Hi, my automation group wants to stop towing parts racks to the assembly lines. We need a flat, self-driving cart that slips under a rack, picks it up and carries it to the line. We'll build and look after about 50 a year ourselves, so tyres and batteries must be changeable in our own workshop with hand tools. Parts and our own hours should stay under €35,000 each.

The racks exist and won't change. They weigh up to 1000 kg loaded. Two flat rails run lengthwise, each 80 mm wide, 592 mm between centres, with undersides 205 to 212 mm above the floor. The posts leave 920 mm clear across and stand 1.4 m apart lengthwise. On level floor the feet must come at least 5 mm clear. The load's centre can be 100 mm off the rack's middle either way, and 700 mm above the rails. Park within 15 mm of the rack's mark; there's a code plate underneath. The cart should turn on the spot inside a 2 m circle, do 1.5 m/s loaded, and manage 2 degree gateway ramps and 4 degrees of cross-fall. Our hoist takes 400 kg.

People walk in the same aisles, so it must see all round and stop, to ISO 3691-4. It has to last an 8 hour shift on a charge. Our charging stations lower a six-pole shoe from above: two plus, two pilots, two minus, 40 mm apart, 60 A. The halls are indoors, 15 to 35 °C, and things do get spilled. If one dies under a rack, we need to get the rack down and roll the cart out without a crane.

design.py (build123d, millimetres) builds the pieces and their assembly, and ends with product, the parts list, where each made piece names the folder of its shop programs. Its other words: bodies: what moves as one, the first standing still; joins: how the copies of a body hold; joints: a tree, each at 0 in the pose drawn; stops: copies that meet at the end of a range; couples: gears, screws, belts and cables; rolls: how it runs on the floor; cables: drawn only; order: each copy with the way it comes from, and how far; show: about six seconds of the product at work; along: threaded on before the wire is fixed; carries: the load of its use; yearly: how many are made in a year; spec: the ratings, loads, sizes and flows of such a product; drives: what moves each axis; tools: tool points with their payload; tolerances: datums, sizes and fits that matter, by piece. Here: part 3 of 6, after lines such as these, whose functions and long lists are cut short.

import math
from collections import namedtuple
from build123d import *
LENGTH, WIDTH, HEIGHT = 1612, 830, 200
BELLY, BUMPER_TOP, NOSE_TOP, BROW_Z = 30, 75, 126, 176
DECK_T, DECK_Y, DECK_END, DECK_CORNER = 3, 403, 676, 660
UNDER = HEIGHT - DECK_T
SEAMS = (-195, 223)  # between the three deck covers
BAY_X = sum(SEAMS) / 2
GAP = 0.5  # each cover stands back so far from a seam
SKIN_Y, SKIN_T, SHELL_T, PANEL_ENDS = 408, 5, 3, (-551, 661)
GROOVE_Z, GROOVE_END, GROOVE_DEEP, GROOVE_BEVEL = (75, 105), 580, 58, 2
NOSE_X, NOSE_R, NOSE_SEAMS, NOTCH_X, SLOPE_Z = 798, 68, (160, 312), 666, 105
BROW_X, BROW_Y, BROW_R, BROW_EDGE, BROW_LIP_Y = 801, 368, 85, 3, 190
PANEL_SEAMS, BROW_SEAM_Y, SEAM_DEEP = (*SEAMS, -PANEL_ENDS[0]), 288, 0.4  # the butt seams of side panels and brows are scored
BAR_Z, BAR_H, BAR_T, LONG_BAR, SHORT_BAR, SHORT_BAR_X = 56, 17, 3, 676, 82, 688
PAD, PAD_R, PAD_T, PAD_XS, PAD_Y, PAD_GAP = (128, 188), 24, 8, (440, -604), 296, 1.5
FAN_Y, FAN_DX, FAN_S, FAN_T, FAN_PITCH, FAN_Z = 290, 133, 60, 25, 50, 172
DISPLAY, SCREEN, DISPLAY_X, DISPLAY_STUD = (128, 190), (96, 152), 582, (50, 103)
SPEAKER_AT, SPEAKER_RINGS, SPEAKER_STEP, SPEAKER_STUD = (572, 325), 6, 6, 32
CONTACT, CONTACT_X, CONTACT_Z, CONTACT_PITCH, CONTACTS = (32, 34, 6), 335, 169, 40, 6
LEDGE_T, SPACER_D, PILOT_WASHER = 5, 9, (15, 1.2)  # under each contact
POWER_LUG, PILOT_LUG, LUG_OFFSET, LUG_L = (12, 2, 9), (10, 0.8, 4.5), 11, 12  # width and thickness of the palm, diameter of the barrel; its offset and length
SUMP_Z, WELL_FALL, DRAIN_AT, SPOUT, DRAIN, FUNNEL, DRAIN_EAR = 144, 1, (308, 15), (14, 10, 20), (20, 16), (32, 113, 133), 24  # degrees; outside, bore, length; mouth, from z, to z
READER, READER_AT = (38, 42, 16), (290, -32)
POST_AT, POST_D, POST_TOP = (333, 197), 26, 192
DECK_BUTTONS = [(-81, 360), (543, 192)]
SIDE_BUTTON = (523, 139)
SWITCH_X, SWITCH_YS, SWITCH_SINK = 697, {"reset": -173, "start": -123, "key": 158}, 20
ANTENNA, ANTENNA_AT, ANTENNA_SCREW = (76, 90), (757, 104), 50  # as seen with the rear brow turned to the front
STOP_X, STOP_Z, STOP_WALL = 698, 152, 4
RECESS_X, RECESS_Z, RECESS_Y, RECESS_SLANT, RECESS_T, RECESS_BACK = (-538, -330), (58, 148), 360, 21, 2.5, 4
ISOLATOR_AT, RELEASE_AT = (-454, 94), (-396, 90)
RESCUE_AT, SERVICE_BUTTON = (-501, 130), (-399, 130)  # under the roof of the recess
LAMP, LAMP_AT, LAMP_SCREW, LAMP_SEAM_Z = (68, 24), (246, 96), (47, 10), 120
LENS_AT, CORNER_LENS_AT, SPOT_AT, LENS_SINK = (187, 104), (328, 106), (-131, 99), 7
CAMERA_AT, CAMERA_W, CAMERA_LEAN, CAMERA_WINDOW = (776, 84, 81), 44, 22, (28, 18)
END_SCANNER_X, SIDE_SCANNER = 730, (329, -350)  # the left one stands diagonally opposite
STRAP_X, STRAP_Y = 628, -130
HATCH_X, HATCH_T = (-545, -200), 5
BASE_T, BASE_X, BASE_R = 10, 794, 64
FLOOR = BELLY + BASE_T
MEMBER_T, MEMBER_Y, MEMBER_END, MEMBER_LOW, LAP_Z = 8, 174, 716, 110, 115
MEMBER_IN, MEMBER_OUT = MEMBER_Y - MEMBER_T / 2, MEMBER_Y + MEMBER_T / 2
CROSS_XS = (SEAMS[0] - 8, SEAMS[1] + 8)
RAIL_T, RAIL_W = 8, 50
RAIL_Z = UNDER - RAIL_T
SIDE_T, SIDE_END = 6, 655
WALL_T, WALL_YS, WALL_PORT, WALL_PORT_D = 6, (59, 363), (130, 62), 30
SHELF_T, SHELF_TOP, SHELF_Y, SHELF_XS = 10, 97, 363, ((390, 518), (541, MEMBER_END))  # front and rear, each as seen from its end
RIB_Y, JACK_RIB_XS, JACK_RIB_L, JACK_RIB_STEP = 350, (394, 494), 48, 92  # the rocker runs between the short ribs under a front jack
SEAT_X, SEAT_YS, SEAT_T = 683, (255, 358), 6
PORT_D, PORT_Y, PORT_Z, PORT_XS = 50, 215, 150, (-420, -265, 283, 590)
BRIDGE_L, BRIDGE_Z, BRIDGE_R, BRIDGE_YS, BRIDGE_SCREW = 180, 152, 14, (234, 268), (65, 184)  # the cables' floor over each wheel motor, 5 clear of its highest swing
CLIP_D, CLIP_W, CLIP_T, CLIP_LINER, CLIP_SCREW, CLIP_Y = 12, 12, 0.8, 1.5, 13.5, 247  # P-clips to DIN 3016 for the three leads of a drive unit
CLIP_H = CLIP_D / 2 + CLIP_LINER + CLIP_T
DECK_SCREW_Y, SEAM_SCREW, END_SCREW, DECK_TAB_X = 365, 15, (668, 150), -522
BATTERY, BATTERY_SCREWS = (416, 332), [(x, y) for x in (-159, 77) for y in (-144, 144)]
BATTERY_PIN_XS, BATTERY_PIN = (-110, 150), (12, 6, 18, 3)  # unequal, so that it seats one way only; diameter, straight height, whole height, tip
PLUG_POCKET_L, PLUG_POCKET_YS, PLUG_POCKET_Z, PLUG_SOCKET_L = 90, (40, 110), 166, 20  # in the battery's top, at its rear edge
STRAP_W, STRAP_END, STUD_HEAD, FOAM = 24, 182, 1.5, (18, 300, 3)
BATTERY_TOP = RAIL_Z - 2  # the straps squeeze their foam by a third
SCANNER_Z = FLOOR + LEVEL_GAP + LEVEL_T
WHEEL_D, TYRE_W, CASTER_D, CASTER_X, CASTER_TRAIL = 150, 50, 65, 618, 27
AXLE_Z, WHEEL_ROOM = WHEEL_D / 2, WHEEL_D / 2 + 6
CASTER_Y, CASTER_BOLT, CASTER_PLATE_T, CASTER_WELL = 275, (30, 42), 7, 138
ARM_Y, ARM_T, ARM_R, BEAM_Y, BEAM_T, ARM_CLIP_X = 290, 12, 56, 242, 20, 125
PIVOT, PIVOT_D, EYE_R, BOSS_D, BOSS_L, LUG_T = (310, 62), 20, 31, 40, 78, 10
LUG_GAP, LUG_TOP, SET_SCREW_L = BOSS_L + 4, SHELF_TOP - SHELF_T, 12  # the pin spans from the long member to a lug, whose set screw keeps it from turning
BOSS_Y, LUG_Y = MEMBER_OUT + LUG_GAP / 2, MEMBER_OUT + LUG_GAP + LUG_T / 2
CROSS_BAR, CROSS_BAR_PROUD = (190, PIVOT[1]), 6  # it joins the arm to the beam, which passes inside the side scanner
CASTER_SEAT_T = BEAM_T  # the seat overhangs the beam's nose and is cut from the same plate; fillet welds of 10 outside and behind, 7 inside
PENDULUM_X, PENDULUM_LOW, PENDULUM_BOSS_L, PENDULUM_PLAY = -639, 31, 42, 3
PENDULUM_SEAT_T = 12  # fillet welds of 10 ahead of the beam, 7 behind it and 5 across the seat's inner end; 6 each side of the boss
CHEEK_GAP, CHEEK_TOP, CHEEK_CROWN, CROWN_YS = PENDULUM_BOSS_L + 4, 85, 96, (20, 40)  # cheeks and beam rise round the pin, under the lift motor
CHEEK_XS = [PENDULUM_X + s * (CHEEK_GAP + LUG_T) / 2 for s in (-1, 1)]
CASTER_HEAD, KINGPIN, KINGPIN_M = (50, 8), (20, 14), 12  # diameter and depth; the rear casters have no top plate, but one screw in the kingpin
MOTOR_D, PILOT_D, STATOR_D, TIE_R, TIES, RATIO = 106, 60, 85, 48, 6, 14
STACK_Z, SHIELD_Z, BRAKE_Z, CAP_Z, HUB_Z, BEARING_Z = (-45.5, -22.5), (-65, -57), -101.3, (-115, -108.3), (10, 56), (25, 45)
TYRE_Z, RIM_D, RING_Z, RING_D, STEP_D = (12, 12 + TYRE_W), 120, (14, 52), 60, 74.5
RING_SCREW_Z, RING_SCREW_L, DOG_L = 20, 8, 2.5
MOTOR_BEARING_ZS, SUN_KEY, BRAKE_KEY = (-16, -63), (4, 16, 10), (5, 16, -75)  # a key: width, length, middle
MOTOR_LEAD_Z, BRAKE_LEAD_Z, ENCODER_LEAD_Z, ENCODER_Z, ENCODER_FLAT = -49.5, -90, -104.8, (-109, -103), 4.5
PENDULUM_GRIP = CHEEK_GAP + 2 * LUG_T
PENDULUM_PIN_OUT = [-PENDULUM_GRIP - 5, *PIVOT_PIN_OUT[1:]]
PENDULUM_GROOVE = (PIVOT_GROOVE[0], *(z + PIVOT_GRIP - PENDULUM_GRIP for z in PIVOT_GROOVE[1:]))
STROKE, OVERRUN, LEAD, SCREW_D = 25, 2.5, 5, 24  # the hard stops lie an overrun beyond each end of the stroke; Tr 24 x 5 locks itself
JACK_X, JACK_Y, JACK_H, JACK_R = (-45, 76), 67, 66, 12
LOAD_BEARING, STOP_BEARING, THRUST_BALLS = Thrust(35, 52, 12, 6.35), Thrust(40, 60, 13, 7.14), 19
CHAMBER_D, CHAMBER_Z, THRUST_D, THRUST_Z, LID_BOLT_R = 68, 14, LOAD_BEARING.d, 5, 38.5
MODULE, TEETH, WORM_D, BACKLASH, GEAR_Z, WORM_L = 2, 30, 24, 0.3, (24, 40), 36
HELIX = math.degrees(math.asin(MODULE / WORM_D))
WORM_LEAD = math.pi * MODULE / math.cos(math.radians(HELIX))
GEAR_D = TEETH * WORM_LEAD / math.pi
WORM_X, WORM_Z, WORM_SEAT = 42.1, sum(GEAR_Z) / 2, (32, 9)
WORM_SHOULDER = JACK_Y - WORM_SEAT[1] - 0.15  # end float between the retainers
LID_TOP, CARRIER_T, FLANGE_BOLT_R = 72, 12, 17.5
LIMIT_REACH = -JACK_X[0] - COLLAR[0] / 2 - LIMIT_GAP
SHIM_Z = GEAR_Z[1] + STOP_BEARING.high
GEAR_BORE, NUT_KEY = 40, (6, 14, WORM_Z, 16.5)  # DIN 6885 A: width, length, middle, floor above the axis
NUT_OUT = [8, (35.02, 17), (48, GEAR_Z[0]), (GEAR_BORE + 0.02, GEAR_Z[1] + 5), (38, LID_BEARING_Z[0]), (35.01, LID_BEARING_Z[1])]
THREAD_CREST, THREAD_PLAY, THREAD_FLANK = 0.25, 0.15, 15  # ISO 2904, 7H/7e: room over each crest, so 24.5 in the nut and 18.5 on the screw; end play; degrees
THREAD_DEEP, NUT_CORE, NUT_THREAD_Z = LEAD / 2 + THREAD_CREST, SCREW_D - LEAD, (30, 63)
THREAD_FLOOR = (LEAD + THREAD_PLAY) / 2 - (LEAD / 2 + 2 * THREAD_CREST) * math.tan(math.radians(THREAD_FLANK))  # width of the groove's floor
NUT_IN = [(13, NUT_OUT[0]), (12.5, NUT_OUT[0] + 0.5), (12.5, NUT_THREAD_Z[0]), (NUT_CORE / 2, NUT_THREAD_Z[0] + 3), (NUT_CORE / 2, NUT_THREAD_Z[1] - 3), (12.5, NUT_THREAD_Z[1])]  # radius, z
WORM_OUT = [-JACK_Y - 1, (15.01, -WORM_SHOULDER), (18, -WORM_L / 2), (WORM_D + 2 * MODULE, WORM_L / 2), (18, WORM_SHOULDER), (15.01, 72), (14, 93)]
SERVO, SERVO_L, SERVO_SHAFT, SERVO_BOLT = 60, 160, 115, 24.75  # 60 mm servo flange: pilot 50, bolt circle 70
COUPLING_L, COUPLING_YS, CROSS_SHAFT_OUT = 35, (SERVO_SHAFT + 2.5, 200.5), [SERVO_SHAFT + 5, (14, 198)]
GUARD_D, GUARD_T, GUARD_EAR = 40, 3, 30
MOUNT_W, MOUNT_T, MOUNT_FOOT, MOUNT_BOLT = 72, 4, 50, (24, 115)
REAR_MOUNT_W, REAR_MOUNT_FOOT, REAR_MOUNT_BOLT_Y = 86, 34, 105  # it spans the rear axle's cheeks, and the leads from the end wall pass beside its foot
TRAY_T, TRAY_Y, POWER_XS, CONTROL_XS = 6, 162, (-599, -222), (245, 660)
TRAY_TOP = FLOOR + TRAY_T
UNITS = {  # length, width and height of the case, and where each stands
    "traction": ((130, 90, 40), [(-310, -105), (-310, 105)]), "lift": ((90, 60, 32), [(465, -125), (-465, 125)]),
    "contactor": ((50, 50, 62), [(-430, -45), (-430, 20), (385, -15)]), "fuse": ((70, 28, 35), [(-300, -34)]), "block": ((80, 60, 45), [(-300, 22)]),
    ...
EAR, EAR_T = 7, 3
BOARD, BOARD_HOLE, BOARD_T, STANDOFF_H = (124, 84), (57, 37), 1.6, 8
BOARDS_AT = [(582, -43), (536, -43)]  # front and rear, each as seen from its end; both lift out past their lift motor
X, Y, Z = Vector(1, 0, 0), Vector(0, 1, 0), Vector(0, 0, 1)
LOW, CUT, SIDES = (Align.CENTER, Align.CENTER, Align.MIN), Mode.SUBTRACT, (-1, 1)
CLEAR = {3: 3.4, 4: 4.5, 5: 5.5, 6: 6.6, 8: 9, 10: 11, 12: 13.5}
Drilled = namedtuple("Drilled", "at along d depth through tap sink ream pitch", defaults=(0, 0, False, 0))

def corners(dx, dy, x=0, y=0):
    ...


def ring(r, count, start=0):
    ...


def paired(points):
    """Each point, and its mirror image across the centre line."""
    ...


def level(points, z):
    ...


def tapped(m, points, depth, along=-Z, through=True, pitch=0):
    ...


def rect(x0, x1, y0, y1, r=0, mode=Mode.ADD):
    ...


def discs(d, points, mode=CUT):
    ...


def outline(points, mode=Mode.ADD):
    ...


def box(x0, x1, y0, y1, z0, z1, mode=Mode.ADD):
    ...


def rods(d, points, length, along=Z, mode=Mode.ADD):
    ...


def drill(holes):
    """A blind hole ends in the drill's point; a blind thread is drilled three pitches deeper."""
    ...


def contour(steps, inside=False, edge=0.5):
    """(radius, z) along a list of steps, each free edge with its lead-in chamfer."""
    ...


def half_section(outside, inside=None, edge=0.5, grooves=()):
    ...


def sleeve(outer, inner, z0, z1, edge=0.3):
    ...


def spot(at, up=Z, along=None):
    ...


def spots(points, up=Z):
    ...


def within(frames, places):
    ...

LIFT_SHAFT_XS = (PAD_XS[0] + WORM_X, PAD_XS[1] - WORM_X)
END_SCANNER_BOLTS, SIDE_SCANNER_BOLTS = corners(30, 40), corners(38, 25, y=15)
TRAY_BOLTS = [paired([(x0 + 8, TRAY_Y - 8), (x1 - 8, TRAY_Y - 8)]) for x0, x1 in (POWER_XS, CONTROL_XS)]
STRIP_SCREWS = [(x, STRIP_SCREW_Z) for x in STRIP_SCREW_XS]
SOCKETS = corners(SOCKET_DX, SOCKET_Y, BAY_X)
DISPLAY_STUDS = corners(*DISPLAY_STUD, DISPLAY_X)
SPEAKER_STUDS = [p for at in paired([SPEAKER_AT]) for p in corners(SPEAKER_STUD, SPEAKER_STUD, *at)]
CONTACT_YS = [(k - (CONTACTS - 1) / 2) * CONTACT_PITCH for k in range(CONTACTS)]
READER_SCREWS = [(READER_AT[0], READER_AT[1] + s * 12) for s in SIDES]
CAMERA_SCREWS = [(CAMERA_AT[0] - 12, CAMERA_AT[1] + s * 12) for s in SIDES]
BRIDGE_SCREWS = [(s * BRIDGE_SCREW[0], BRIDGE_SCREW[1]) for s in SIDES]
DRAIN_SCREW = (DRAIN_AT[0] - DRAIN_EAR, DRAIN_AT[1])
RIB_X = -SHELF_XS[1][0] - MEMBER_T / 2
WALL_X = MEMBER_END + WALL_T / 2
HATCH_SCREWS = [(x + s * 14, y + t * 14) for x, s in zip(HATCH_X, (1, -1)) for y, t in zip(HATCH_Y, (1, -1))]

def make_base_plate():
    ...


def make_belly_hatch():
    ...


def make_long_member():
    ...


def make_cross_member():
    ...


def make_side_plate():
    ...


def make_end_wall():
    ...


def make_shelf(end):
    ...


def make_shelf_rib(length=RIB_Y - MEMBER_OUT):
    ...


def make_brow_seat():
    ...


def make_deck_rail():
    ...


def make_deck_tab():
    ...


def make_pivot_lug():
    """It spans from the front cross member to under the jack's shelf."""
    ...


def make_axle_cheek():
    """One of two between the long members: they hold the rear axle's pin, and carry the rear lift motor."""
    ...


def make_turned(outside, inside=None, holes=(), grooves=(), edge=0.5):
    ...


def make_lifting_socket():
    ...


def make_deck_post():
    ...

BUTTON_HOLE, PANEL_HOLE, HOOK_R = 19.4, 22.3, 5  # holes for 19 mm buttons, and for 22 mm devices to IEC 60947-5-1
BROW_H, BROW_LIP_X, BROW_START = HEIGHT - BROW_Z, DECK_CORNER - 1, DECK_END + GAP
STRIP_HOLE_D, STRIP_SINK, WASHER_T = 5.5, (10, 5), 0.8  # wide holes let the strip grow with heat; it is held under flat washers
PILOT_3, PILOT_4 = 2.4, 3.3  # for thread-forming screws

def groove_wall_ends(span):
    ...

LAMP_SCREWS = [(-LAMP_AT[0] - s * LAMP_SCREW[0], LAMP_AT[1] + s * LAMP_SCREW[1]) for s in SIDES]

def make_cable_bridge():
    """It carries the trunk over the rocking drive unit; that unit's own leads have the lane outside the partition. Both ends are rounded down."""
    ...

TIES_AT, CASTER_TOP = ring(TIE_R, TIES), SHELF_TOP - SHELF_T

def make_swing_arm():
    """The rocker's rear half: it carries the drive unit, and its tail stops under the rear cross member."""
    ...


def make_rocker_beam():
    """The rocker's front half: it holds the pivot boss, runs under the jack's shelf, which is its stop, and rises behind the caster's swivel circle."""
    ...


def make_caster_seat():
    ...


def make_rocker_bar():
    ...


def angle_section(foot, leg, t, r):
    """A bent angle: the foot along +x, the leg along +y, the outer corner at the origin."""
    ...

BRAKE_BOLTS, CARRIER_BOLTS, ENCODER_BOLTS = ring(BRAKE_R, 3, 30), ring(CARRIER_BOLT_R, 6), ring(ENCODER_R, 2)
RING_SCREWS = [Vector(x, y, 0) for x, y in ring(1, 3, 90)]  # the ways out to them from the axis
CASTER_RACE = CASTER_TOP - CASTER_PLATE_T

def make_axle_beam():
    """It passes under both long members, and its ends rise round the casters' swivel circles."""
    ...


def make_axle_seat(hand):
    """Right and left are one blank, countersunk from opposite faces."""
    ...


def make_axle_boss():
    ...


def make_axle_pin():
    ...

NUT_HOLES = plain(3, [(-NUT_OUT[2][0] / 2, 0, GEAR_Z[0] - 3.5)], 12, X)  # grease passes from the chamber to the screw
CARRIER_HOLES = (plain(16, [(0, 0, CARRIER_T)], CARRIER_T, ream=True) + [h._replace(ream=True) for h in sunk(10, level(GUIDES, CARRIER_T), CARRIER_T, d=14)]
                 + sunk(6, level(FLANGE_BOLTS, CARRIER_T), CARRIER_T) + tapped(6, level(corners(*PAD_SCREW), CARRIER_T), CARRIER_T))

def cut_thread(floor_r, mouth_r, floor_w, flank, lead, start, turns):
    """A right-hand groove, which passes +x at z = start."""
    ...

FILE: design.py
def make_lift_nut():
    wide, long, z, floor = NUT_KEY
    with BuildPart() as nut:
        with BuildSketch(Plane.XZ):
            outline(contour(NUT_OUT) + NUT_IN[::-1])
        revolve(axis=Axis.Z)
        with BuildSketch(Plane.YZ.offset(floor)):
            with Locations((0, z)):
                SlotOverall(long, wide, rotation=90)
        extrude(amount=wide, mode=CUT)
        cut_thread(NUT_CORE / 2 + THREAD_DEEP, NUT_CORE / 2 - 0.4, THREAD_FLOOR, THREAD_FLANK, LEAD, NUT_THREAD_Z[0] - LEAD / 2, 8)
        drill(NUT_HOLES)
    return nut.part

def gear_section():
    """Involute teeth across the axis, one of them centred on +x."""
    angle = math.atan(math.tan(math.radians(20)) / math.cos(math.radians(HELIX)))
    base, root, tip = GEAR_D / 2 * math.cos(angle), GEAR_D / 2 - 1.25 * MODULE, GEAR_D / 2 + MODULE + 0.5
    involute = lambda a: math.tan(a) - a
    half = lambda r: (WORM_LEAD / 2 - BACKLASH) / GEAR_D + involute(angle) - involute(math.acos(min(base / r, 1)))
    polar = lambda r, a: (r * math.cos(a), r * math.sin(a))
    radii = (root, (root + tip) / 2, tip)
    with BuildSketch() as section:
        with BuildLine():
            for k in range(TEETH):
                a, b = 2 * math.pi * k / TEETH, 2 * math.pi * (k + 1) / TEETH
                for s in SIDES:
                    ThreePointArc(*[polar(r, a + s * half(r)) for r in radii])
                Line(polar(tip, a - half(tip)), polar(tip, a + half(tip)))
                Line(polar(root, a + half(root)), polar(root, b - half(root)))
        make_face()
    return section.face()


def make_worm_wheel():
    """Bought with its worm, and hobbed to wrap it: line contact, 170 MPa under 250 kg a pad."""
    # Within the throat the flanks are drawn as plain helical teeth
    wide = GEAR_Z[1] - GEAR_Z[0]
    twist = math.degrees(wide * math.tan(math.radians(HELIX)) / (GEAR_D / 2))
    teeth = Solid.extrude_linear_with_rotation(gear_section().moved(Location((0, 0, GEAR_Z[0]), -twist / 2)), (0, 0, GEAR_Z[0]), (0, 0, wide), twist)
    with BuildPart() as wheel:
        add(teeth)
        rods(GEAR_D - 3 * MODULE, [(0, 0, 0)], JACK_H)
        with BuildSketch(Plane.XZ) as blank:
            rect(GEAR_BORE / 2, GEAR_D / 2 + 1.2 * MODULE, *GEAR_Z)
            chamfer(blank.vertices(), 0.5)
            discs(WORM_D - 2 * MODULE, [(WORM_X, WORM_Z)])
        revolve(axis=Axis.Z, mode=Mode.INTERSECT)
        box(0, NUT_KEY[3] + NUT_KEY[0] + 0.3, -NUT_KEY[0] / 2, NUT_KEY[0] / 2, *GEAR_Z, CUT)
    return wheel.part


WORM_ROOT = WORM_D - 2.5 * MODULE
WORM_FLOOR = WORM_LEAD / 2 - 2.5 * MODULE * math.tan(math.radians(20))  # width of the groove's floor


def make_worm():
    turns = math.ceil(WORM_L / 2 / WORM_LEAD + 0.5)
    with BuildPart() as worm:
        revolve(half_section(WORM_OUT), Axis.Z)
        cut_thread(WORM_ROOT / 2, WORM_D / 2 + MODULE + 0.4, WORM_FLOOR, 20, WORM_LEAD, -turns * WORM_LEAD, 2 * turns)
    return worm.part


def make_pad_carrier():
    with BuildPart() as carrier:
        with BuildSketch():
            RectangleRounded(PAD[0] - 1, PAD[1] - 1, PAD_R - 0.5)
        extrude(amount=CARRIER_T)
        drill(CARRIER_HOLES)
    return carrier.part


def make_cross_shaft():
    return make_turned(CROSS_SHAFT_OUT)


def make_shaft_guard():
    """A sleeve over the cross shaft and its inner coupling, which keeps the cables off them; its ear is screwed to the long member."""
    with BuildPart() as guard:
        revolve(sleeve(GUARD_D, GUARD_D - 2 * GUARD_T, SERVO_L / 2 + MOUNT_T + 1, MEMBER_OUT, 0), Axis.Z)
        with BuildSketch(Plane.XY.offset(MEMBER_OUT)):
            Circle(GUARD_D / 2)
            rect(0, GUARD_EAR + 7, -8, 8, 4)
            Circle(GUARD_D / 2 - GUARD_T, mode=CUT)
            discs(CLEAR[4], [(GUARD_EAR, 0)])
        extrude(amount=GUARD_T)
    return guard.part


MOUNT_R, MOUNT_HOLE, MOUNT_RIM = 4, 50.4, MOUNT_W / 2
Mount = namedtuple("Mount", "wide foot shaft screw screws")  # width, length of the foot, height of the shaft; size and places of the foot's screws
FRONT_MOUNT = Mount(MOUNT_W, MOUNT_FOOT, SHELF_TOP + WORM_Z - FLOOR, 6, paired([(MOUNT_BOLT[1] - SERVO_L / 2, MOUNT_BOLT[0])]))
REAR_MOUNT = Mount(REAR_MOUNT_W, REAR_MOUNT_FOOT, SHELF_TOP + WORM_Z - CHEEK_TOP, 5, [(REAR_MOUNT_BOLT_Y - SERVO_L / 2, x - LIFT_SHAFT_XS[1]) for x in CHEEK_XS])


def make_motor_mount(size):
    with BuildPart() as mount:
        extrude(Plane.XZ * angle_section(size.foot, size.shaft + MOUNT_RIM, MOUNT_T, MOUNT_R), size.wide / 2, both=True)
        rods(MOUNT_HOLE, [(0, 0, size.shaft)], MOUNT_T, X, CUT)
        rods(CLEAR[5], [(0, y, z) for y, z in corners(SERVO_BOLT, SERVO_BOLT, y=size.shaft)], MOUNT_T, X, CUT)
        rods(CLEAR[size.screw], level(size.screws, 0), MOUNT_T, mode=CUT)
    return mount.part


# ---------------------------------------------------------------- equipment plates and the signal board
def unit_screws(front):
    return [(x + s * (size[0] / 2 + EAR), y) for size, places in UNITS.values() for x, y in places if (x > 0) == front for s in SIDES]


def board_screws(front):
    return corners(*BOARD_HOLE, *(BOARDS_AT[0] if front else (-v for v in BOARDS_AT[1])))


def tray_holes(front):
    return tapped(4, level(unit_screws(front) + ([DRAIN_SCREW] if front else []), TRAY_T), TRAY_T) + tapped(3, level(board_screws(front), TRAY_T), TRAY_T)


def make_tray(front):
    with BuildPart() as tray:
        with BuildSketch():
            rect(*(CONTROL_XS if front else POWER_XS), -TRAY_Y, TRAY_Y, 6)
            if front:
                rect(LIFT_SHAFT_XS[0] - MOUNT_W / 2 - 4, LIFT_SHAFT_XS[0] + MOUNT_W / 2 + 4, SERVO_L / 2 - 5, SERVO_L / 2 + MOUNT_FOOT + 5, 5, CUT)
                discs(DRAIN[0] + 0.6, [DRAIN_AT])
            discs(CLEAR[6], TRAY_BOLTS[front])
        extrude(amount=TRAY_T)
        drill(tray_holes(front))
    return tray.part


def make_signal_board():
    with BuildPart() as board:
        with BuildSketch():
            Rectangle(*BOARD)
            discs(3.2, corners(*BOARD_HOLE))
        extrude(amount=BOARD_T)
    return board.part


# ---------------------------------------------------------------- standard parts
SOCKET_HEAD, KEY_AF = {3: 5.5, 4: 7, 5: 8.5, 6: 10, 8: 13}, {3: 2.5, 4: 3, 5: 4, 6: 5, 8: 6}


def make_cap_screw(m, length):
    with BuildPart() as screw:
        revolve(half_section([-length, (m, 0), (SOCKET_HEAD[m], m)], edge=0.1 * m), Axis.Z)
        rods(SOCKET_HEAD[m], [(0, 0, 0)], m / 2)
        with BuildSketch(Plane.XY.offset(m)):
            RegularPolygon(KEY_AF[m] / 2, 6, major_radius=False)
        extrude(amount=-0.55 * m, mode=CUT)
    return screw.part


def make_flush_screw(m, length):
    with BuildPart() as screw:
        with BuildSketch(Plane.XZ):
            outline([(0, 0), (1.12 * m, 0), (m / 2, -0.62 * m), (m / 2, 0.1 * m - length), (0.4 * m, -length), (0, -length)])
        revolve(axis=Axis.Z)
        with BuildSketch():
            RegularPolygon(0.32 * m, 6, major_radius=False)
        extrude(amount=-0.44 * m, mode=CUT)
    return screw.part


def make_tapping_screw(d, length):
    with BuildPart() as screw:
        with BuildSketch(Plane.XZ):
            outline([(0, 0.83 * d), (0.62 * d, 0.83 * d), (0.95 * d, 0.48 * d), (0.95 * d, 0), (d / 2, 0), (d / 2, 0.8 * d - length), (0.1 * d, -length), (0, -length)])
        revolve(axis=Axis.Z)
        with Locations((0, 0, 0.83 * d)):
            Box(d, 0.2 * d, 0.8 * d, mode=CUT)
            Box(0.2 * d, d, 0.8 * d, mode=CUT)
    return screw.part


def make_button_screw(m, length):
    with BuildPart() as screw:
        with BuildSketch(Plane.XZ):
            with BuildLine():
                Polyline((0.39 * m, 0.55 * m), (0, 0.55 * m), (0, -length), (0.4 * m, -length), (m / 2, 0.1 * m - length), (m / 2, 0), (0.95 * m, 0), (0.95 * m, 0.08 * m))
                ThreePointArc((0.95 * m, 0.08 * m), (0.7 * m, 0.36 * m), (0.39 * m, 0.55 * m))
            make_face()
        revolve(axis=Axis.Z)
        with BuildSketch(Plane.XY.offset(0.55 * m)):
            RegularPolygon(0.31 * m, 6, major_radius=False)
        extrude(amount=-0.33 * m, mode=CUT)
    return screw.part


def make_set_screw(steps):
    with BuildPart() as screw:
        revolve(half_section(steps, edge=0.6), Axis.Z)
        with BuildSketch():
            RegularPolygon(1.25, 6, major_radius=False)
        extrude(amount=-3, mode=CUT)
    return screw.part


def make_insert_nut():
    with BuildPart() as nut:
        add(make_nut(4, 7, 3.2))
        revolve(sleeve(6.6, 4, 2, 5, 0.3), Axis.Z)
    return nut.part


def make_nut(m, flats, high):
    with BuildPart() as nut:
        with BuildSketch():
            RegularPolygon(flats / 2, 6, major_radius=False)
            Circle(m / 2, mode=CUT)
        extrude(amount=high)
    return nut.part


def make_standoff():
    with BuildPart() as standoff:
        with BuildSketch():
            RegularPolygon(2.75, 6, major_radius=False)
        extrude(amount=STANDOFF_H)
        rods(3, [(0, 0, 0)], 4.5, -Z)
        rods(3, [(0, 0, STANDOFF_H)], 6, -Z, CUT)
    return standoff.part


def make_bearing(bore, outer, wide, ball=0, *, inner):
    split = bore + 0.32 * (outer - bore)
    with BuildPart() as race:
        revolve(sleeve(split, bore, 0, wide, 0.5) if inner else sleeve(outer, split + 0.6, 0, wide, 0.5), Axis.Z)
        if ball:  # the balls, which carry a floating outer ring, as one ring in their groove
            with Locations((0, 0, wide / 2)):
                Torus(split / 2 + 0.5, ball / 2 + (0 if inner else 0.05), mode=Mode.ADD if inner else CUT)
    return race.part


def make_thrust_washer(size, on_shaft):
    with BuildPart() as washer:
        Cylinder((size.d - 0.2 * on_shaft) / 2, (size.high - 0.55 * size.ball) / 2, align=LOW)
        Cylinder((size.bore if on_shaft else size.bore + 2) / 2, size.high, mode=CUT)
        fillet(washer.edges().filter_by(GeomType.CIRCLE).group_by(Axis.Z)[0], 0.6)
        with Locations((0, 0, size.high / 2 + 0.02 * size.ball - 0.02)):
            Torus((size.bore + size.d) / 4, 0.52 * size.ball, mode=CUT)  # the groove that the balls run in
    return washer.part


def make_thrust_balls(size):
    track = (size.bore + size.d) / 4
    with BuildPart() as balls:
        Cylinder(track + 0.58 * size.ball, 0.35 * size.ball)  # the cage
        Cylinder(track - 0.58 * size.ball, size.high, mode=CUT)
        with PolarLocations(track, THRUST_BALLS):
            Sphere(size.ball / 2)
    return balls.part


def make_washer(outer, bore, thick):
    return make_turned([0, (outer, thick)], [0, (bore, thick)], edge=0)


def make_o_ring(bore, cord):
    with BuildPart() as o_ring:
        Torus((bore + cord) / 2, cord / 2)
    return o_ring.part


def make_circlip(groove, thick):
    with BuildPart() as clip:
        with BuildSketch():
            discs(groove + 3.6, [(0, 0.4)], Mode.ADD)
            discs(3.6, [(s * 2.8, -groove / 2 - 1.1) for s in SIDES], Mode.ADD)
            discs(1.5, [(s * 2.8, -groove / 2 - 1.3) for s in SIDES])
            Circle(groove / 2, mode=CUT)
            rect(-1, 1, -groove, 0, mode=CUT)
        extrude(amount=thick)
    return clip.part


def make_key(wide, long):
    with BuildPart() as key:
        with BuildSketch():
            SlotOverall(long, wide)
        extrude(amount=wide)
        chamfer(key.edges().filter_by(Axis.Z, reverse=True), 0.2 if wide < 5 else 0.3)
    return key.part


def make_grease_nipple():
    with BuildPart() as nipple:
        revolve(half_section([-5.5, (6, 3), (4.5, 6), (6.5, 9), (4.5, 10.5)], edge=0.4), Axis.Z)
        add(make_nut(5, 7, 3))
    return nipple.part


def make_battery_pin():
    d, straight, high, tip = BATTERY_PIN
    with BuildPart() as pin:
        with BuildSketch(Plane.XZ):
            outline([(0, 1 - BASE_T), (3.2, 1 - BASE_T), (4.01, 1.8 - BASE_T), (4.01, 0), (d / 2, 0), (d / 2, straight), (tip / 2, high), (0, high)])
        revolve(axis=Axis.Z)
    return pin.part


def make_drive_rivet():
    with BuildPart() as rivet:
        revolve(half_section([-3, (2.04, 0), (3.5, 1)], edge=0.3), Axis.Z)
    return rivet.part


def make_grommet(hole, panel):
    return make_turned([-3, (hole + 6, 0), (hole, panel), (hole + 4, panel + 3)], [-3, (hole - 6, panel + 3)], edge=1)


def make_p_clip(liner):
    """The steel band or its rubber liner: the leads run along y, and the screw stands toward +x."""
    inside = CLIP_D + 2 * CLIP_LINER
    with BuildPart() as clip:
        with BuildSketch(Plane.XZ):
            discs(inside if liner else 2 * CLIP_H, [(0, CLIP_H)], Mode.ADD)
            if not liner:
                rect(0, CLIP_SCREW + CLIP_W / 2, 0, 2 * CLIP_T)
            discs(CLIP_D if liner else inside, [(0, CLIP_H)])
        extrude(amount=CLIP_W / 2 + (1.2 if liner else 0), both=True)
        if not liner:
            fillet(clip.edges().filter_by(Axis.Z).group_by(Axis.X)[-1], 0.4 * CLIP_W)
            rods(5.3, [(CLIP_SCREW, 0, 0)], 2 * CLIP_T, mode=CUT)
    return clip.part


def make_cable_lug(palm, thick, barrel):
    with BuildPart() as lug:
        with BuildSketch():
            discs(palm, [(0, 0)], Mode.ADD)
            rect(0, LUG_OFFSET, -0.45 * barrel, 0.45 * barrel)
            discs(5.3, [(0, 0)])
        extrude(amount=-thick)
        rods(barrel, [(LUG_OFFSET, 0, 0)], LUG_L, -Z)
    return lug.part


# ---------------------------------------------------------------- bought units
def make_stator(windings):
    with BuildPart() as stator:
        if windings:
            for z0, z1 in ((STACK_Z[0] - 6, STACK_Z[0]), (STACK_Z[1], STACK_Z[1] + 5.5)):
                revolve(sleeve(80.5, 64, z0, z1, 1.5), Axis.Z)
        else:
            revolve(sleeve(STATOR_D, 63, *STACK_Z), Axis.Z)
        rods(6, level(ring(36, 18), STACK_Z[0]), STACK_Z[1] - STACK_Z[0], mode=Mode.ADD if windings else CUT)
    return stator.part


def make_keyed(outside, bore, key, length=None):
    """A hub with a DIN 6885 keyway, open at its inner end."""
    z0, z1 = outside[0], outside[0] + (length or outside[-1][1] - outside[0])
    with BuildPart() as hub:
        revolve(half_section(outside), Axis.Z)
        rods(bore, [(0, 0, z0)], z1 - z0, mode=CUT)
        box(0, key[3] + key[0] + 0.3, -key[0] / 2, key[0] / 2, z0, z1, CUT)
    return hub.part


def make_gear_carrier():
    """The planets of both stages on their carrier, without their teeth."""
    with BuildPart() as carrier:
        revolve(half_section([15, (48, 18), (23, 43), (48, 51), (44, HUB_Z[1]), (15.97, HUB_Z[1] + 3)]), Axis.Z)
        for z, start in ((18, 0), (30.5, 60)):
            rods(14.4, level(ring(17.5, 3, start), z), 12.5)
        rods(20.4, [(0, 0, 15)], 24, mode=CUT)
        rods(6, level(CARRIER_BOLTS, HUB_Z[1]), 12, -Z, CUT)
    return carrier.part


def make_brake_body():
    with BuildPart() as body:
        revolve(half_section([BRAKE_Z, (87, SHIELD_Z[0] - 11.5), (84, SHIELD_Z[0] - 6.2)], [BRAKE_Z, (26, SHIELD_Z[0] - 6.2)]), Axis.Z)
        rods(8, level(BRAKE_BOLTS, SHIELD_Z[0]), 7, -Z)
        rods(4.3, level(BRAKE_BOLTS, SHIELD_Z[0]), 40, -Z, CUT)
    return body.part


def make_encoder_head():
    with BuildPart() as head:
        revolve(sleeve(52, 33, -111, -103), Axis.Z)
        rods(3, level(ENCODER_BOLTS, -111), 7, mode=CUT)
    return head.part


def make_encoder_ring():
    with BuildPart() as disc:
        revolve(sleeve(32, 10, *ENCODER_Z), Axis.Z)
        box(ENCODER_FLAT + 0.03, 7, -4, 4, *ENCODER_Z)
    return disc.part


def make_ring_gear():
    """Without its teeth; three holes take the dogs of the set screws."""
    with BuildPart() as gear:
        revolve(sleeve(RING_D, 50, *RING_Z, 0.5), Axis.Z)
        for u in RING_SCREWS:
            rods(3.6, [u * RING_D / 2 + Z * RING_SCREW_Z], 2.8, -u, CUT)
    return gear.part


def make_tyre(tread):
    """As sold, the band is 0.2 tight on the rim: drawn 0.08 tight."""
    with BuildPart() as tyre:
        revolve(sleeve(WHEEL_D if tread else RIM_D + 6, RIM_D + 6 if tread else RIM_D - 0.08, *TYRE_Z, 0), Axis.Z)
        if tread:
            fillet(tyre.edges().filter_by(GeomType.CIRCLE).group_by(SortBy.RADIUS)[-1], 4)
    return tyre.part


def make_caster_plate():
    with BuildPart() as plate:
        with BuildSketch(Plane.XY.offset(CASTER_RACE)):
            RectangleRounded(2 * CASTER_BOLT[0] + 20, 2 * CASTER_BOLT[1] + 20, 10)
            discs(CLEAR[8], corners(*CASTER_BOLT))
        extrude(amount=CASTER_PLATE_T)
        rods(CASTER_HEAD[0], [(0, 0, CASTER_RACE)], CASTER_HEAD[1], -Z)
    return plate.part


def make_caster_head():
    low = CASTER_RACE - KINGPIN[1]
    return make_turned([low, (KINGPIN[0], CASTER_RACE - CASTER_HEAD[1]), (CASTER_HEAD[0], CASTER_RACE)], [low, (KINGPIN_M, CASTER_RACE)], edge=0)


def make_caster_fork(kingpin=False):
    with BuildPart() as fork:
        rods(72, [(0, 0, CASTER_D + 3)], CASTER_RACE - CASTER_D - 3.5)
        with BuildSketch(Plane.XZ):
            outline([(-CASTER_TRAIL - 13, CASTER_D / 2), (-CASTER_TRAIL + 9, CASTER_D / 2 - 9), (24, CASTER_D + 3), (-32, CASTER_D + 3)])
            discs(26, [(-CASTER_TRAIL, CASTER_D / 2)], Mode.ADD)
            discs(12.1, [(-CASTER_TRAIL, CASTER_D / 2)])
        extrude(amount=7, both=True)
        if kingpin:
            rods(KINGPIN[0] + 8, [(0, 0, CASTER_RACE)], KINGPIN[1] + 2.5, -Z)
            rods(KINGPIN[0] + 0.1, [(0, 0, CASTER_RACE)], KINGPIN[1] + 0.5, -Z, CUT)
        rods(CASTER_HEAD[0] + 0.1, [(0, 0, CASTER_RACE)], CASTER_HEAD[1], -Z, CUT)
    return fork.part


def make_caster_wheels():
    with BuildPart() as wheels:
        revolve(half_section([-30, (CASTER_D, -7.2), (12, 7.2), (CASTER_D, 30)], edge=2), Axis.Z)
        for s in SIDES:
            revolve(sleeve(48, 20, *sorted((s * 27, s * 31)), 0), Axis.Z, mode=CUT)
    return wheels.part


def make_servo_case():
    with BuildPart() as case:
        with BuildSketch(Plane.XY.offset(-SERVO_L / 2)) as section:
            Rectangle(SERVO, SERVO)
            chamfer(section.vertices(), 3)
        extrude(amount=SERVO_L)
        rods(50, [(0, 0, SERVO_L / 2)], 3)
        box(-12, 12, SERVO / 2, SERVO / 2 + 12, 10 - SERVO_L / 2, 40 - SERVO_L / 2)  # socket
        rods(14.1, [(0, 0, -SERVO_SHAFT)], 2 * SERVO_SHAFT, mode=CUT)
        rods(5, level(corners(SERVO_BOLT, SERVO_BOLT), SERVO_L / 2), 10, -Z, CUT)
    return case.part


CLAMP_SCREWS = [(10.5, 4, s * 11.5) for s in SIDES]


def make_coupling():
    """Two slit hubs with the spider between them."""
    half = COUPLING_L / 2
    with BuildPart() as coupling:
        revolve(half_section([-half, (30, -5), (28, 5), (30, half)], [-half, (14, -2.5), (10, 2.5), (14, half)], 0.3), Axis.Z)
        rods(6, CLAMP_SCREWS, 12, Y, CUT)
        rods(CLEAR[3], CLAMP_SCREWS, CLAMP_SCREWS[0][1], -Y, CUT)
        rods(3, CLAMP_SCREWS, 20, -Y, CUT)
        for s in SIDES:
            box(0, 20, -0.5, 0.5, s * 6, s * half, CUT)
            box(0, 20, -20, 20, s * 6, s * 7, CUT)
    return coupling.part


def make_limit_switch():
    with BuildPart() as switch:
        revolve(half_section([-LIMIT_REACH, (8, 14), (6, 22)], edge=0.3), Axis.Z)
        add(make_nut(7, 13, 3))
    return switch.part


def make_end_scanner(hood):
    with BuildPart() as scanner:
        if hood:
            with BuildSketch(Plane.XZ):
                with BuildLine():
                    Polyline((46, 176), (47, 176), (47, 188), (44, 191), (0, 191), (0, 122), (42, 122), (42, 126), (30, 126))
                    ThreePointArc((30, 126), (41, 150), (46, 176))
                make_face()
            revolve(axis=Axis.Z)
            rods(5, level(ring(37.5, 4, 45), 126), 1.5)  # the screws of the hood's foot ring
        else:
            with BuildSketch(Plane.XY.offset(SCANNER_Z)) as plan:
                Rectangle(104, 112)
                fillet(plan.vertices().group_by(Axis.X)[-1], 42)
            extrude(amount=122 - SCANNER_Z)
            rods(5, level(END_SCANNER_BOLTS, SCANNER_Z), 9, mode=CUT)
    return scanner.part


def make_side_scanner(hood):
    with BuildPart() as scanner:
        if hood:
            with BuildSketch(Plane.XZ):
                outline([(0, 75), (40, 75), (40, 78), (34, 78), (42, 106), (43, 106), (43, 117), (40, 120), (0, 120)])
            revolve(axis=Axis.Z)
        else:
            with BuildSketch(Plane.XY.offset(SCANNER_Z)):
                rect(-53, 53, -44, 73, 10)
            extrude(amount=75 - SCANNER_Z)
            rods(5, level(SIDE_SCANNER_BOLTS, SCANNER_Z), 9, mode=CUT)
    return scanner.part


def make_battery_case():
    x, y = BATTERY[0] / 2, BATTERY[1] / 2
    with BuildPart() as case:
        box(-x, x, -y, y, FLOOR, BATTERY_TOP - 3)
        box(2 - x, x - 2, 2 - y, y - 2, FLOOR + 4, RAIL_Z, CUT)
        box(-x, 2 - x, PLUG_POCKET_YS[0] - 2, PLUG_POCKET_YS[1] + 2, PLUG_POCKET_Z - 2, RAIL_Z, CUT)
        pins, (d, _, high, _) = [(u, 0, FLOOR) for u in BATTERY_PIN_XS], BATTERY_PIN
        rods(d + 3.6, pins, high + 4)
        drill([Drilled(Vector(p), Z, d + 0.4, high + 2, True, sink=d + 3) for p in pins])  # with the pins' cones these catch it 6 mm aside
    return case.part


def make_battery_lid():
    """Its four bosses carry the middle cover, and take the tool that lifts the battery out."""
    bosses, back, (y0, y1) = [(x - BAY_X, y, BATTERY_TOP) for x, y in BATTERY_SCREWS], -BATTERY[0] / 2, PLUG_POCKET_YS
    front = back + PLUG_POCKET_L
    with BuildPart() as lid:
        box(-BATTERY[0] / 2, BATTERY[0] / 2, -BATTERY[1] / 2, BATTERY[1] / 2, BATTERY_TOP - 3, BATTERY_TOP)
        box(back, front + 2, y0 - 2, y1 + 2, PLUG_POCKET_Z - 2, BATTERY_TOP)
        box(back, front, y0, y1, PLUG_POCKET_Z, BATTERY_TOP, CUT)
        box(front - PLUG_SOCKET_L, front, y0 + 8, y1 - 8, PLUG_POCKET_Z, BATTERY_TOP - 2)  # keyed socket for power and data
        rods(14, bosses, UNDER - BATTERY_TOP)
        rods(4, bosses, UNDER - BATTERY_TOP, mode=CUT)
    return lid.part


def make_battery_module():
    """Seven prismatic cells with their busbars."""
    with BuildPart() as module:
        box(-201, 201, 0, 152, 0, 8)
        with Locations((0, 76, 8)):
            with GridLocations(57.5, 0, 7, 1):
                Box(56, 152, 108, align=LOW)
        for k in range(6):
            box(57.5 * (k - 3) - 10, 57.5 * (k - 2) + 10, 14 + 104 * (k % 2), 34 + 104 * (k % 2), 116, 119)
    return module.part


def make_battery_monitor():
    with BuildPart() as monitor:
        box(-100, 100, -45, 45, BATTERY_TOP - 19, BATTERY_TOP - 3)
        box(-BATTERY[0] / 2 + 10, -120, -30, 30, BATTERY_TOP - 22, BATTERY_TOP - 3)  # power relay
        box(-120, -100, -10, 10, BATTERY_TOP - 7, BATTERY_TOP - 3)
    return monitor.part


SOCKET_H = 8


def make_unit(kind):
    """A controller in its case: two screw ears, a row of keyed sockets along each long edge, cooling ribs between."""
    (long, wide, high), _ = UNITS[kind]
    with BuildPart() as unit:
        with BuildSketch():
            RectangleRounded(long + 4 * EAR - 4, min(wide, 30), 3)
            discs(CLEAR[4], [(s * (long / 2 + EAR), 0) for s in SIDES])
        extrude(amount=EAR_T)
        with BuildSketch():
            Circle(long / 2) if kind == "contactor" else RectangleRounded(long, wide, 3)
        extrude(amount=high)
        if wide >= 60:
            for s in SIDES:
                box(5 - long / 2, long / 2 - 5, s * (wide / 2 - 3), s * (wide / 2 - 17), high, high + SOCKET_H)
            with Locations((0, 0, high)):
                with GridLocations(10, 0, int(long / 10) - 1, 1):
                    Box(5, wide - 42, 10, mode=CUT)
        else:
            rods(12, [(s * long / 4, 0, high) for s in SIDES], SOCKET_H)
    return unit.part


def make_fan(rotor):
    with BuildPart() as fan:
        if rotor:
            rods(30, [(0, 0, 1)], FAN_T - 4)
            with Locations((0, 0, 11)):
                with PolarLocations(20.5, 7):
                    Box(13, 20, 1.2, rotation=(50, 0, 0))
        else:
            with BuildSketch():
                RectangleRounded(FAN_S, FAN_S, 4)
                Circle(FAN_S / 2 - 1.5, mode=CUT)
                discs(4.3, corners(FAN_PITCH / 2, FAN_PITCH / 2))
            extrude(amount=FAN_T)
            with BuildSketch(Plane.XY.offset(FAN_T - 3)):
                Circle(8)
                Rectangle(FAN_S - 2, 4)
                Rectangle(4, FAN_S - 2)
            extrude(amount=3)
    return fan.part


def make_display():
    with BuildPart() as display:
        with BuildSketch():
            RectangleRounded(*DISPLAY, 10)
        extrude(amount=DECK_T)
        with BuildSketch(Plane.XY.offset(-STUD_HEAD)):
            RectangleRounded(DISPLAY[0] + 12, 2 * DISPLAY_STUD[1] + 14, 6)
            discs(CLEAR[4], corners(*DISPLAY_STUD))
        extrude(amount=-3)
        box(-58, 58, -88, 88, -28, 0)
        with BuildSketch(Plane.XY.offset(DECK_T)):  # the seam round the screen
            Rectangle(SCREEN[0] + 2 * GAP, SCREEN[1] + 2 * GAP)
            Rectangle(*SCREEN, mode=CUT)
        extrude(amount=-SEAM_DEEP, mode=CUT)
    return display.part


def make_speaker():
    with BuildPart() as speaker:
        with BuildSketch():
            RectangleRounded(2 * SPEAKER_STUD + 12, 2 * SPEAKER_STUD + 12, 6)
            discs(CLEAR[4], corners(SPEAKER_STUD, SPEAKER_STUD))
        extrude(amount=-3)
        with Locations((0, 0, -11)):
            Cone(20, 38, 16)
        rods(46, [(0, 0, -19)], 14, -Z)
        with Locations((0, 0, -6)):
            Cone(12, 36, 12, mode=CUT)
    return speaker.part


def make_antenna():
    with BuildPart() as antenna:
        with BuildSketch():
            RectangleRounded(*ANTENNA, 6)
        extrude(amount=BROW_H)
        with BuildSketch():
            SlotOverall(2 * ANTENNA_SCREW + 9, 12, rotation=90)
            Rectangle(50, 70)
            discs(4, [(0, s * ANTENNA_SCREW) for s in SIDES])
        extrude(amount=-6)
    return antenna.part


def make_code_reader():
    long, wide, high = READER
    with BuildPart() as reader:
        with BuildSketch() as plan:
            Rectangle(long, wide)
            chamfer(plan.vertices(), 4)
            rect(-9, 9, 0, wide / 2 + 14)
        extrude(amount=high)
        rods(3, [(0, y - READER_AT[1], 0) for _, y in READER_SCREWS], 8, mode=CUT)
    return reader.part


def make_camera():
    lean = 58 * math.tan(math.radians(CAMERA_LEAN))
    with BuildPart() as camera:
        with BuildSketch(Plane.XZ) as side:
            outline([(0, 0), (2, 10), (2 - lean, 64), (-26, 64), (-26, 0)])
            fillet(side.vertices().sort_by(Axis.X)[-1], 12)
        extrude(amount=CAMERA_W / 2, both=True)
        front = max(camera.faces().filter_by(GeomType.PLANE), key=lambda face: face.area * face.normal_at().X)
        with BuildSketch(Plane(front.center(), Y, front.normal_at())):
            RectangleRounded(*CAMERA_WINDOW, 3)
        extrude(amount=-SEAM_DEEP, mode=CUT)
        rods(3, [(x - CAMERA_AT[0], y - CAMERA_AT[1], 0) for x, y in CAMERA_SCREWS], 8, mode=CUT)
    return camera.part


def make_marker_lamp(hand):
    """Drawn at its place behind the right lamp shell; hand -1 is the left one."""
    (y, z), back = LAMP_AT, NOSE_X - SHELL_T
    with BuildPart() as lamp:
        box(back - 12, NOSE_X, -y - LAMP[0] / 2, -y + LAMP[0] / 2, z - LAMP[1] / 2, z + LAMP[1] / 2)
        for v, w in LAMP_SCREWS:
            box(back - 9, back, v + math.copysign(4, v + y), -y, w - 4, w + 4)
        rods(PILOT_3, [(back, v, w) for v, w in LAMP_SCREWS], 9, -X, CUT)
        if hand < 0:
            mirror(about=Plane.XZ, mode=Mode.REPLACE)
    return lamp.part


def make_strip(length, high=BAR_H, thick=BAR_T):
    with BuildPart() as bar:
        with BuildSketch():
            RectangleRounded(length, high, 1.5)
        extrude(amount=thick)
    return bar.part


def make_operator(collar, high):
    """The body of a 22 mm panel device; the panel's front is z = 0."""
    return make_turned([-14, (22, 0), (collar, high)], edge=0.4)


def make_contact_block(panel, size=30, deep=44):
    """The fixing ring and contacts behind a 22 mm panel device."""
    with BuildPart() as block:
        rods(29, [(0, 0, -panel)], 15 - panel, -Z)
        box(-size / 2, size / 2, -size / 2, size / 2, -deep, -15)
        rods(22, [(0, 0, 0)], 14.5, -Z, CUT)
    return block.part


def make_stop_head():
    with BuildPart() as head:
        revolve(half_section([20, (24, 26), (34, 29), (40, 40)]), Axis.Z)
        fillet(head.edges().filter_by(GeomType.CIRCLE).group_by(Axis.Z)[-1], 0.4)
        with Locations((0, 0, 40)):
            with PolarLocations(11, 3):
                Box(1.5, 7, 1, mode=CUT)
    return head.part


def make_legend_plate(wide, high, corner):
    with BuildPart() as plate:
        with BuildSketch():
            RectangleRounded(wide, high, corner)
            Circle(PANEL_HOLE / 2, mode=CUT)
        extrude(amount=1)
    return plate.part


def make_handle(d, z0, disc, grip, high, tail=0):
    """The turning handle of a switch: a disc with a bar across it."""
    with BuildPart() as handle:
        revolve(half_section([z0, (d, z0 + disc)], edge=min(disc / 3, 2)), Axis.Z)
        with BuildSketch(Plane.XY.offset(z0 + disc)):
            with Locations((0, -tail / 2)):
                SlotOverall(d - 5 + tail, grip, rotation=90)
        extrude(amount=high)
        chamfer(handle.edges().group_by(Axis.Z)[-1], grip / 6)
    return handle.part


def make_push_button():
    with BuildPart() as button:
        revolve(half_section([-30, (16, -20), (19, 0), (22, 1.5)], edge=0.4), Axis.Z)
        revolve(sleeve(15, 14, 0.5, 2, 0), Axis.Z, mode=CUT)
    return button.part


def make_lens():
    return make_turned([-26, (16, 0), (19, 4)], edge=1)


def make_earth_strap():
    with BuildPart() as strap:
        extrude(Plane.XZ * angle_section(22, BELLY, 2, 2), 12, both=True)
        rods(CLEAR[5], [(12, 0, 0)], 2, mode=CUT)
    return strap.part


# ---------------------------------------------------------------- places
ENDS = [Location(), Rot(Z=180)]  # front and rear, or right and left


def lengthwise(y, t):
    return Location(Plane.XZ.offset(-y - t / 2))


def crosswise(x, t):
    """A plate drawn on the left: its places on the right and on the left."""
    return [Location(Plane((x + t / 2, 0, 0), -Y, -X)), Location(Plane.YZ.offset(x - t / 2))]


def flat_pair(z, t, x=0):
    """A level plate drawn on the left: its places on the right, turned over, and on the left."""
    return [Pos(x, 0, z + t) * Rot(X=180), Pos(x, 0, z)]


def on_side(points, y):
    return spots([(x, -y, z) for x, z in points], -Y)


def from_below(points, z=BELLY):
    return spots(level(points, z), -Z)


def from_above(points, z):
    return spots(level(points, z))


SEAM_FRAMES = [Pos(X=SEAMS[1]), Pos(X=SEAMS[0]) * ENDS[1]]
CASTERS = [Pos(x, y) for x, y in corners(CASTER_X, CASTER_Y)]
CASTER_NAMES = ["rear right", "rear left", "front right", "front left"]
REAR_CASTERS, FRONT_CASTERS, CASTER_AXLE = CASTERS[:2], CASTERS[2:], spot((-CASTER_TRAIL, 0, CASTER_D / 2), Y)

PENDULUM = spot((PENDULUM_X, 0, PIVOT[1]), -X)
PENDULUM_PIN = PENDULUM * Pos(Z=PENDULUM_GRIP / 2)
DRIVES = [spot((0, s * (ARM_Y + ARM_T / 2), AXLE_Z), s * Y, s * Z) for s in SIDES]  # their leads leave forward
PIVOTS = [spot((PIVOT[0], s * BOSS_Y, PIVOT[1]), s * Y) for s in SIDES]
PIVOT_PINS = within(PIVOTS, [Pos(Z=LUG_GAP / 2 + LUG_T)])
LIFTS = [Pos(X=x) * end for x, end in zip(PAD_XS, ENDS)]
JACKS = within(LIFTS, [Pos(0, s * PAD_Y, SHELF_TOP) for s in SIDES])
JACK_NAMES = ["front right", "front left", "rear left", "rear right"]
WORMS = within(LIFTS, [spot((WORM_X, s * PAD_Y, SHELF_TOP + WORM_Z), -s * Y, -X) for s in SIDES])
RETAINERS = within(WORMS, [spot((0, 0, s * JACK_Y), s * Z) for s in (1, -1)])
SERVOS = within(LIFTS, [spot((WORM_X, 0, SHELF_TOP + WORM_Z), Y, -X)])
CROSS_SHAFTS, GUARDS = (within(SERVOS, [turn, Location()]) for turn in (Rot(Y=180), Rot(X=180)))
COUPLINGS = within(CROSS_SHAFTS, [Pos(Z=y) for y in COUPLING_YS])
SIDE_PANELS = within(ENDS, [lengthwise(SKIN_T / 2 - SKIN_Y, SKIN_T)])
GROOVE_PLATES = [Pos(Z=GROOVE_Z[0] - SHELL_T), Pos(Z=GROOVE_Z[1])]
SIDE_SCANNERS = within(ENDS, [Pos(*SIDE_SCANNER)])
END_SCANNERS = within(ENDS, [Pos(X=END_SCANNER_X)])
STOPS = within(ENDS, [spot((STOP_X, s * (BROW_Y + 1), STOP_Z), s * Y) for s in SIDES])
LENS_POINTS = [(s * y, z) for y, z in (CORNER_LENS_AT, LENS_AT) for s in SIDES]
LENSES = within(ENDS, spots([(NOSE_X - LENS_SINK, y, z) for y, z in LENS_POINTS], X))
SPOT_LAMPS = within(ENDS, [spot((NOSE_X - LENS_SINK, *SPOT_AT), X)])
BROW_SWITCHES = {name: Pos(SWITCH_X, y, HEIGHT - SWITCH_SINK) for name, y in SWITCH_YS.items()}
RELEASE, RESCUE, ISOLATOR = on_side([RELEASE_AT, RESCUE_AT], RECESS_Y) + on_side([ISOLATOR_AT], RECESS_Y + 1)
BUTTONS = from_above(DECK_BUTTONS, HEIGHT) + within(ENDS, on_side([SIDE_BUTTON], SKIN_Y)) + on_side([SERVICE_BUTTON], RECESS_Y)
BUTTON_PANELS = [DECK_T, DECK_T, SKIN_T, SKIN_T, RECESS_BACK]
FAN_CARRIERS = [Pos(BAY_X, s * FAN_Y) for s in SIDES]
FANS = within(FAN_CARRIERS, [Pos(s * FAN_DX, 0, FAN_Z) for s in SIDES])
STUDS = from_below(DISPLAY_STUDS + SPEAKER_STUDS, UNDER)
EARTH_STRAP = Pos(STRAP_X, STRAP_Y, BELLY) * Rot(X=180)
ARM_CLIPS = [spot((ARM_CLIP_X, s * (ARM_Y - ARM_T / 2), AXLE_Z), -s * Y, -Z) for s in SIDES]
BRIDGE_CLIPS = [spot((x, s * CLIP_Y, BRIDGE_Z), Z, s * Y) for s in SIDES for x, _ in BRIDGE_SCREWS]
CLIP_SEAT = Pos(CLIP_SCREW, 0, 2 * CLIP_T)
LOAD_BEARINGS, STOP_BEARINGS = within(JACKS, [Pos(Z=THRUST_Z)]), within(JACKS, from_below([(0, 0)], SHIM_Z))
PLUS, PILOTS, MINUS = (0, 1), (2, 3), (4, 5)  # the charging contacts, from right to left
CABLE_LUGS = [Pos(CONTACT_X, y, CONTACT_Z - LEDGE_T) for y in CONTACT_YS]
STRIP_SEATS = within(ENDS, on_side(STRIP_SCREWS, WIDTH / 2 - STRIP_SINK[1]))
BOARD_Z = TRAY_TOP + STANDOFF_H


def groove_wall(span):
    a, b = groove_wall_ends(span)
    return spot(a, (b - a).cross(Z), b - a) * Pos(Z=-SHELL_T)


def units(kind):
    return from_above(UNITS[kind][1], TRAY_TOP)


def pads(s):
    return [Pos(x, s * PAD_Y, HEIGHT - PAD_T) for x in PAD_XS]


if __name__ == "__main__":
    flush = {size: make_flush_screw(*size) for size in ((3, 8), (3, 10), (3, 12), (4, 10), (4, 12), (4, 16), (4, 20), (4, 30), (5, 12), (5, 16), (5, 20), (6, 16), (6, 20), (10, 25), (12, 25))}
    cap = {size: make_cap_screw(*size) for size in ((3, 6), (3, 10), (3, 12), (3, 16), (4, 8), (4, 10), (4, 16), (4, 50), (5, 10), (5, 12), (5, 16), (5, 70), (6, 12), (6, 70), (8, 20))}
    motor_races, wheel_races, nut_races = ([make_bearing(*size, inner=inner) for inner in (True, False)] for size in ((15, 32, 9), (70, 90, 10), (35, 47, 7, 3.5)))
    motor_bearings = within(DRIVES, [Pos(Z=z) for z in MOTOR_BEARING_ZS])
    worm_bearings = within(WORMS, [Pos(Z=WORM_SHOULDER), Pos(Z=-WORM_SHOULDER - WORM_SEAT[1])])
    wheel_bearings = within(DRIVES, [Pos(Z=BEARING_Z[0]), Pos(Z=BEARING_Z[0] + 10)])
    pivot_bush = make_turned([-20, (23.06, 0), (30, 1.5)], [-20, (PIVOT_D, 1.5)], edge=0.3)
    each = lambda places, piece: [place * piece for place in places]
    assembly = Compound(children=[
        Pos(Z=BELLY) * make_base_plate(),  # Base plate-1
        *each([lengthwise(s * MEMBER_Y, MEMBER_T) for s in SIDES], make_long_member()),  # Long member
        *each([crosswise(x, MEMBER_T)[1] for x in CROSS_XS], make_cross_member()),  # Cross member
        *each(within(ENDS, [lengthwise(SIDE_T / 2 - DECK_Y, SIDE_T)]), make_side_plate()),  # Side plate
        *each(within(ENDS, crosswise(WALL_X, WALL_T)), make_end_wall()),  # End wall
        *each(crosswise(RIB_X, MEMBER_T), make_shelf_rib()),  # Shelf rib
        *each(within([place for x in JACK_RIB_XS for place in crosswise(x, MEMBER_T)], [Location(), Pos(X=JACK_RIB_STEP)]), make_shelf_rib(JACK_RIB_L)),  # Jack rib
        *each(flat_pair(CASTER_TOP, SHELF_T), make_shelf(0)),  # Front shelf
        *each(within(ENDS[1:], flat_pair(CASTER_TOP, SHELF_T)), make_shelf(1)),  # Rear shelf
        *each(within(ENDS, flat_pair(BROW_Z - SEAT_T, SEAT_T)), make_brow_seat()),  # Brow seat
        *each(within(SEAM_FRAMES, flat_pair(RAIL_Z, RAIL_T)), make_deck_rail()),  # Deck rail
        *each(flat_pair(RAIL_Z, RAIL_T, DECK_TAB_X) + within(SEAM_FRAMES, [Pos(SEAM_SCREW, -DECK_SCREW_Y, RAIL_Z)]), make_deck_tab()),  # Deck tab
        *each([lengthwise(s * LUG_Y, LUG_T) for s in SIDES], make_pivot_lug()),  # Pivot lug
        *each(from_above(SOCKETS, UNDER), make_lifting_socket()),  # Lifting socket
        *each(from_above(paired([POST_AT]), SHELF_TOP), make_deck_post()),  # Deck post
        *each(from_below(paired([POST_AT]), CASTER_TOP), cap[8, 20]),  # Post screw
        *each(spots([(x - MEMBER_T / 2, s * PORT_Y, PORT_Z) for x in CROSS_XS for s in SIDES], X) + spots([(x, s * MEMBER_Y - MEMBER_T / 2, PORT_Z) for x in PORT_XS for s in SIDES], Y), make_grommet(PORT_D, MEMBER_T)),  # Grommet
        *each(within(ENDS, spots([(MEMBER_END, s * WALL_PORT[0], WALL_PORT[1]) for s in SIDES], X)), make_grommet(WALL_PORT_D, WALL_T)),  # Nose grommet
        *each(ENDS[::-1], make_cable_bridge()),  # Cable bridge
        *each([spot((x, s * (MEMBER_OUT + SHELL_T), z), s * Y) for s in SIDES for x, z in BRIDGE_SCREWS], cap[4, 10]),  # Bridge screw
        *each(BRIDGE_CLIPS + ARM_CLIPS, make_p_clip(False)),  # Cable clip
        *each(BRIDGE_CLIPS + ARM_CLIPS, make_p_clip(True)),  # Cable clip liner
        *each(within(BRIDGE_CLIPS, [CLIP_SEAT]), make_tapping_screw(4.8, 13)),  # Bridge clip screw
        *each(within(ARM_CLIPS, [CLIP_SEAT]), cap[5, 10]),  # Arm clip screw
        Pos(Z=BELLY - HATCH_T) * make_belly_hatch(),  # Belly hatch-1
        *each(from_below(HATCH_SCREWS, BELLY - HATCH_T), flush[5, 12]),  # Hatch screw
        EARTH_STRAP * make_earth_strap(),  # Earth strap-1
        EARTH_STRAP * Pos(12, 0, 2) * cap[5, 10],  # Earth strap screw-1

        *each(FRONT_CASTERS, make_caster_plate()),  # Caster plate
        *each(FRONT_CASTERS, make_caster_fork()),  # Caster fork
        *each(within(FRONT_CASTERS, [CASTER_AXLE]), make_caster_wheels()),  # Caster wheels
        *each(within(FRONT_CASTERS, from_below(corners(*CASTER_BOLT), CASTER_RACE)), cap[8, 20]),  # Caster screw

        *each([crosswise(x, LUG_T)[1] for x in CHEEK_XS], make_axle_cheek()),  # Axle cheek
        crosswise(PENDULUM_X, BEAM_T)[1] * make_axle_beam(),  # Axle beam-1
        Pos(Z=CASTER_RACE) * make_axle_seat(-1),  # Right axle seat-1
        Pos(Z=CASTER_RACE) * make_axle_seat(1),  # Left axle seat-1
        PENDULUM * make_axle_boss(),  # Axle boss-1
        *each([PENDULUM * spot((0, 0, s * PENDULUM_BOSS_L / 2), s * Z) for s in SIDES], pivot_bush),  # Axle bush
        PENDULUM_PIN * make_axle_pin(),  # Axle pin-1
        PENDULUM_PIN * Pos(Z=PENDULUM_GROOVE[1] + 0.05) * make_circlip(PENDULUM_GROOVE[0], 1.2),  # Axle circlip-1
        *each(from_below([(x, 0) for x in CHEEK_XS], PIVOT[1] - PENDULUM_PIN_OUT[1][0] / 2 - SET_SCREW_L), make_set_screw([-SET_SCREW_L, (5, 0)])),  # Axle pin screw
        *each(REAR_CASTERS, make_caster_head()),  # Rear caster head
        *each(REAR_CASTERS, make_caster_fork(True)),  # Rear caster fork
        *each(within(REAR_CASTERS, [CASTER_AXLE]), make_caster_wheels()),  # Rear caster wheels
        *each(within(REAR_CASTERS, [Pos(Z=CASTER_RACE + PENDULUM_SEAT_T)]), flush[KINGPIN_M, 25]),  # Rear caster screw

        *each([lengthwise(s * ARM_Y, ARM_T) for s in SIDES], make_swing_arm()),  # Swing arm
        *each([lengthwise(s * BEAM_Y, BEAM_T) for s in SIDES], make_rocker_beam()),  # Rocker beam
        *each([spot((CROSS_BAR[0], 0, CROSS_BAR[1]), s * Y) for s in SIDES], make_rocker_bar()),  # Rocker bar
        *each(flat_pair(CASTER_TOP, CASTER_SEAT_T), make_caster_seat()),  # Caster seat
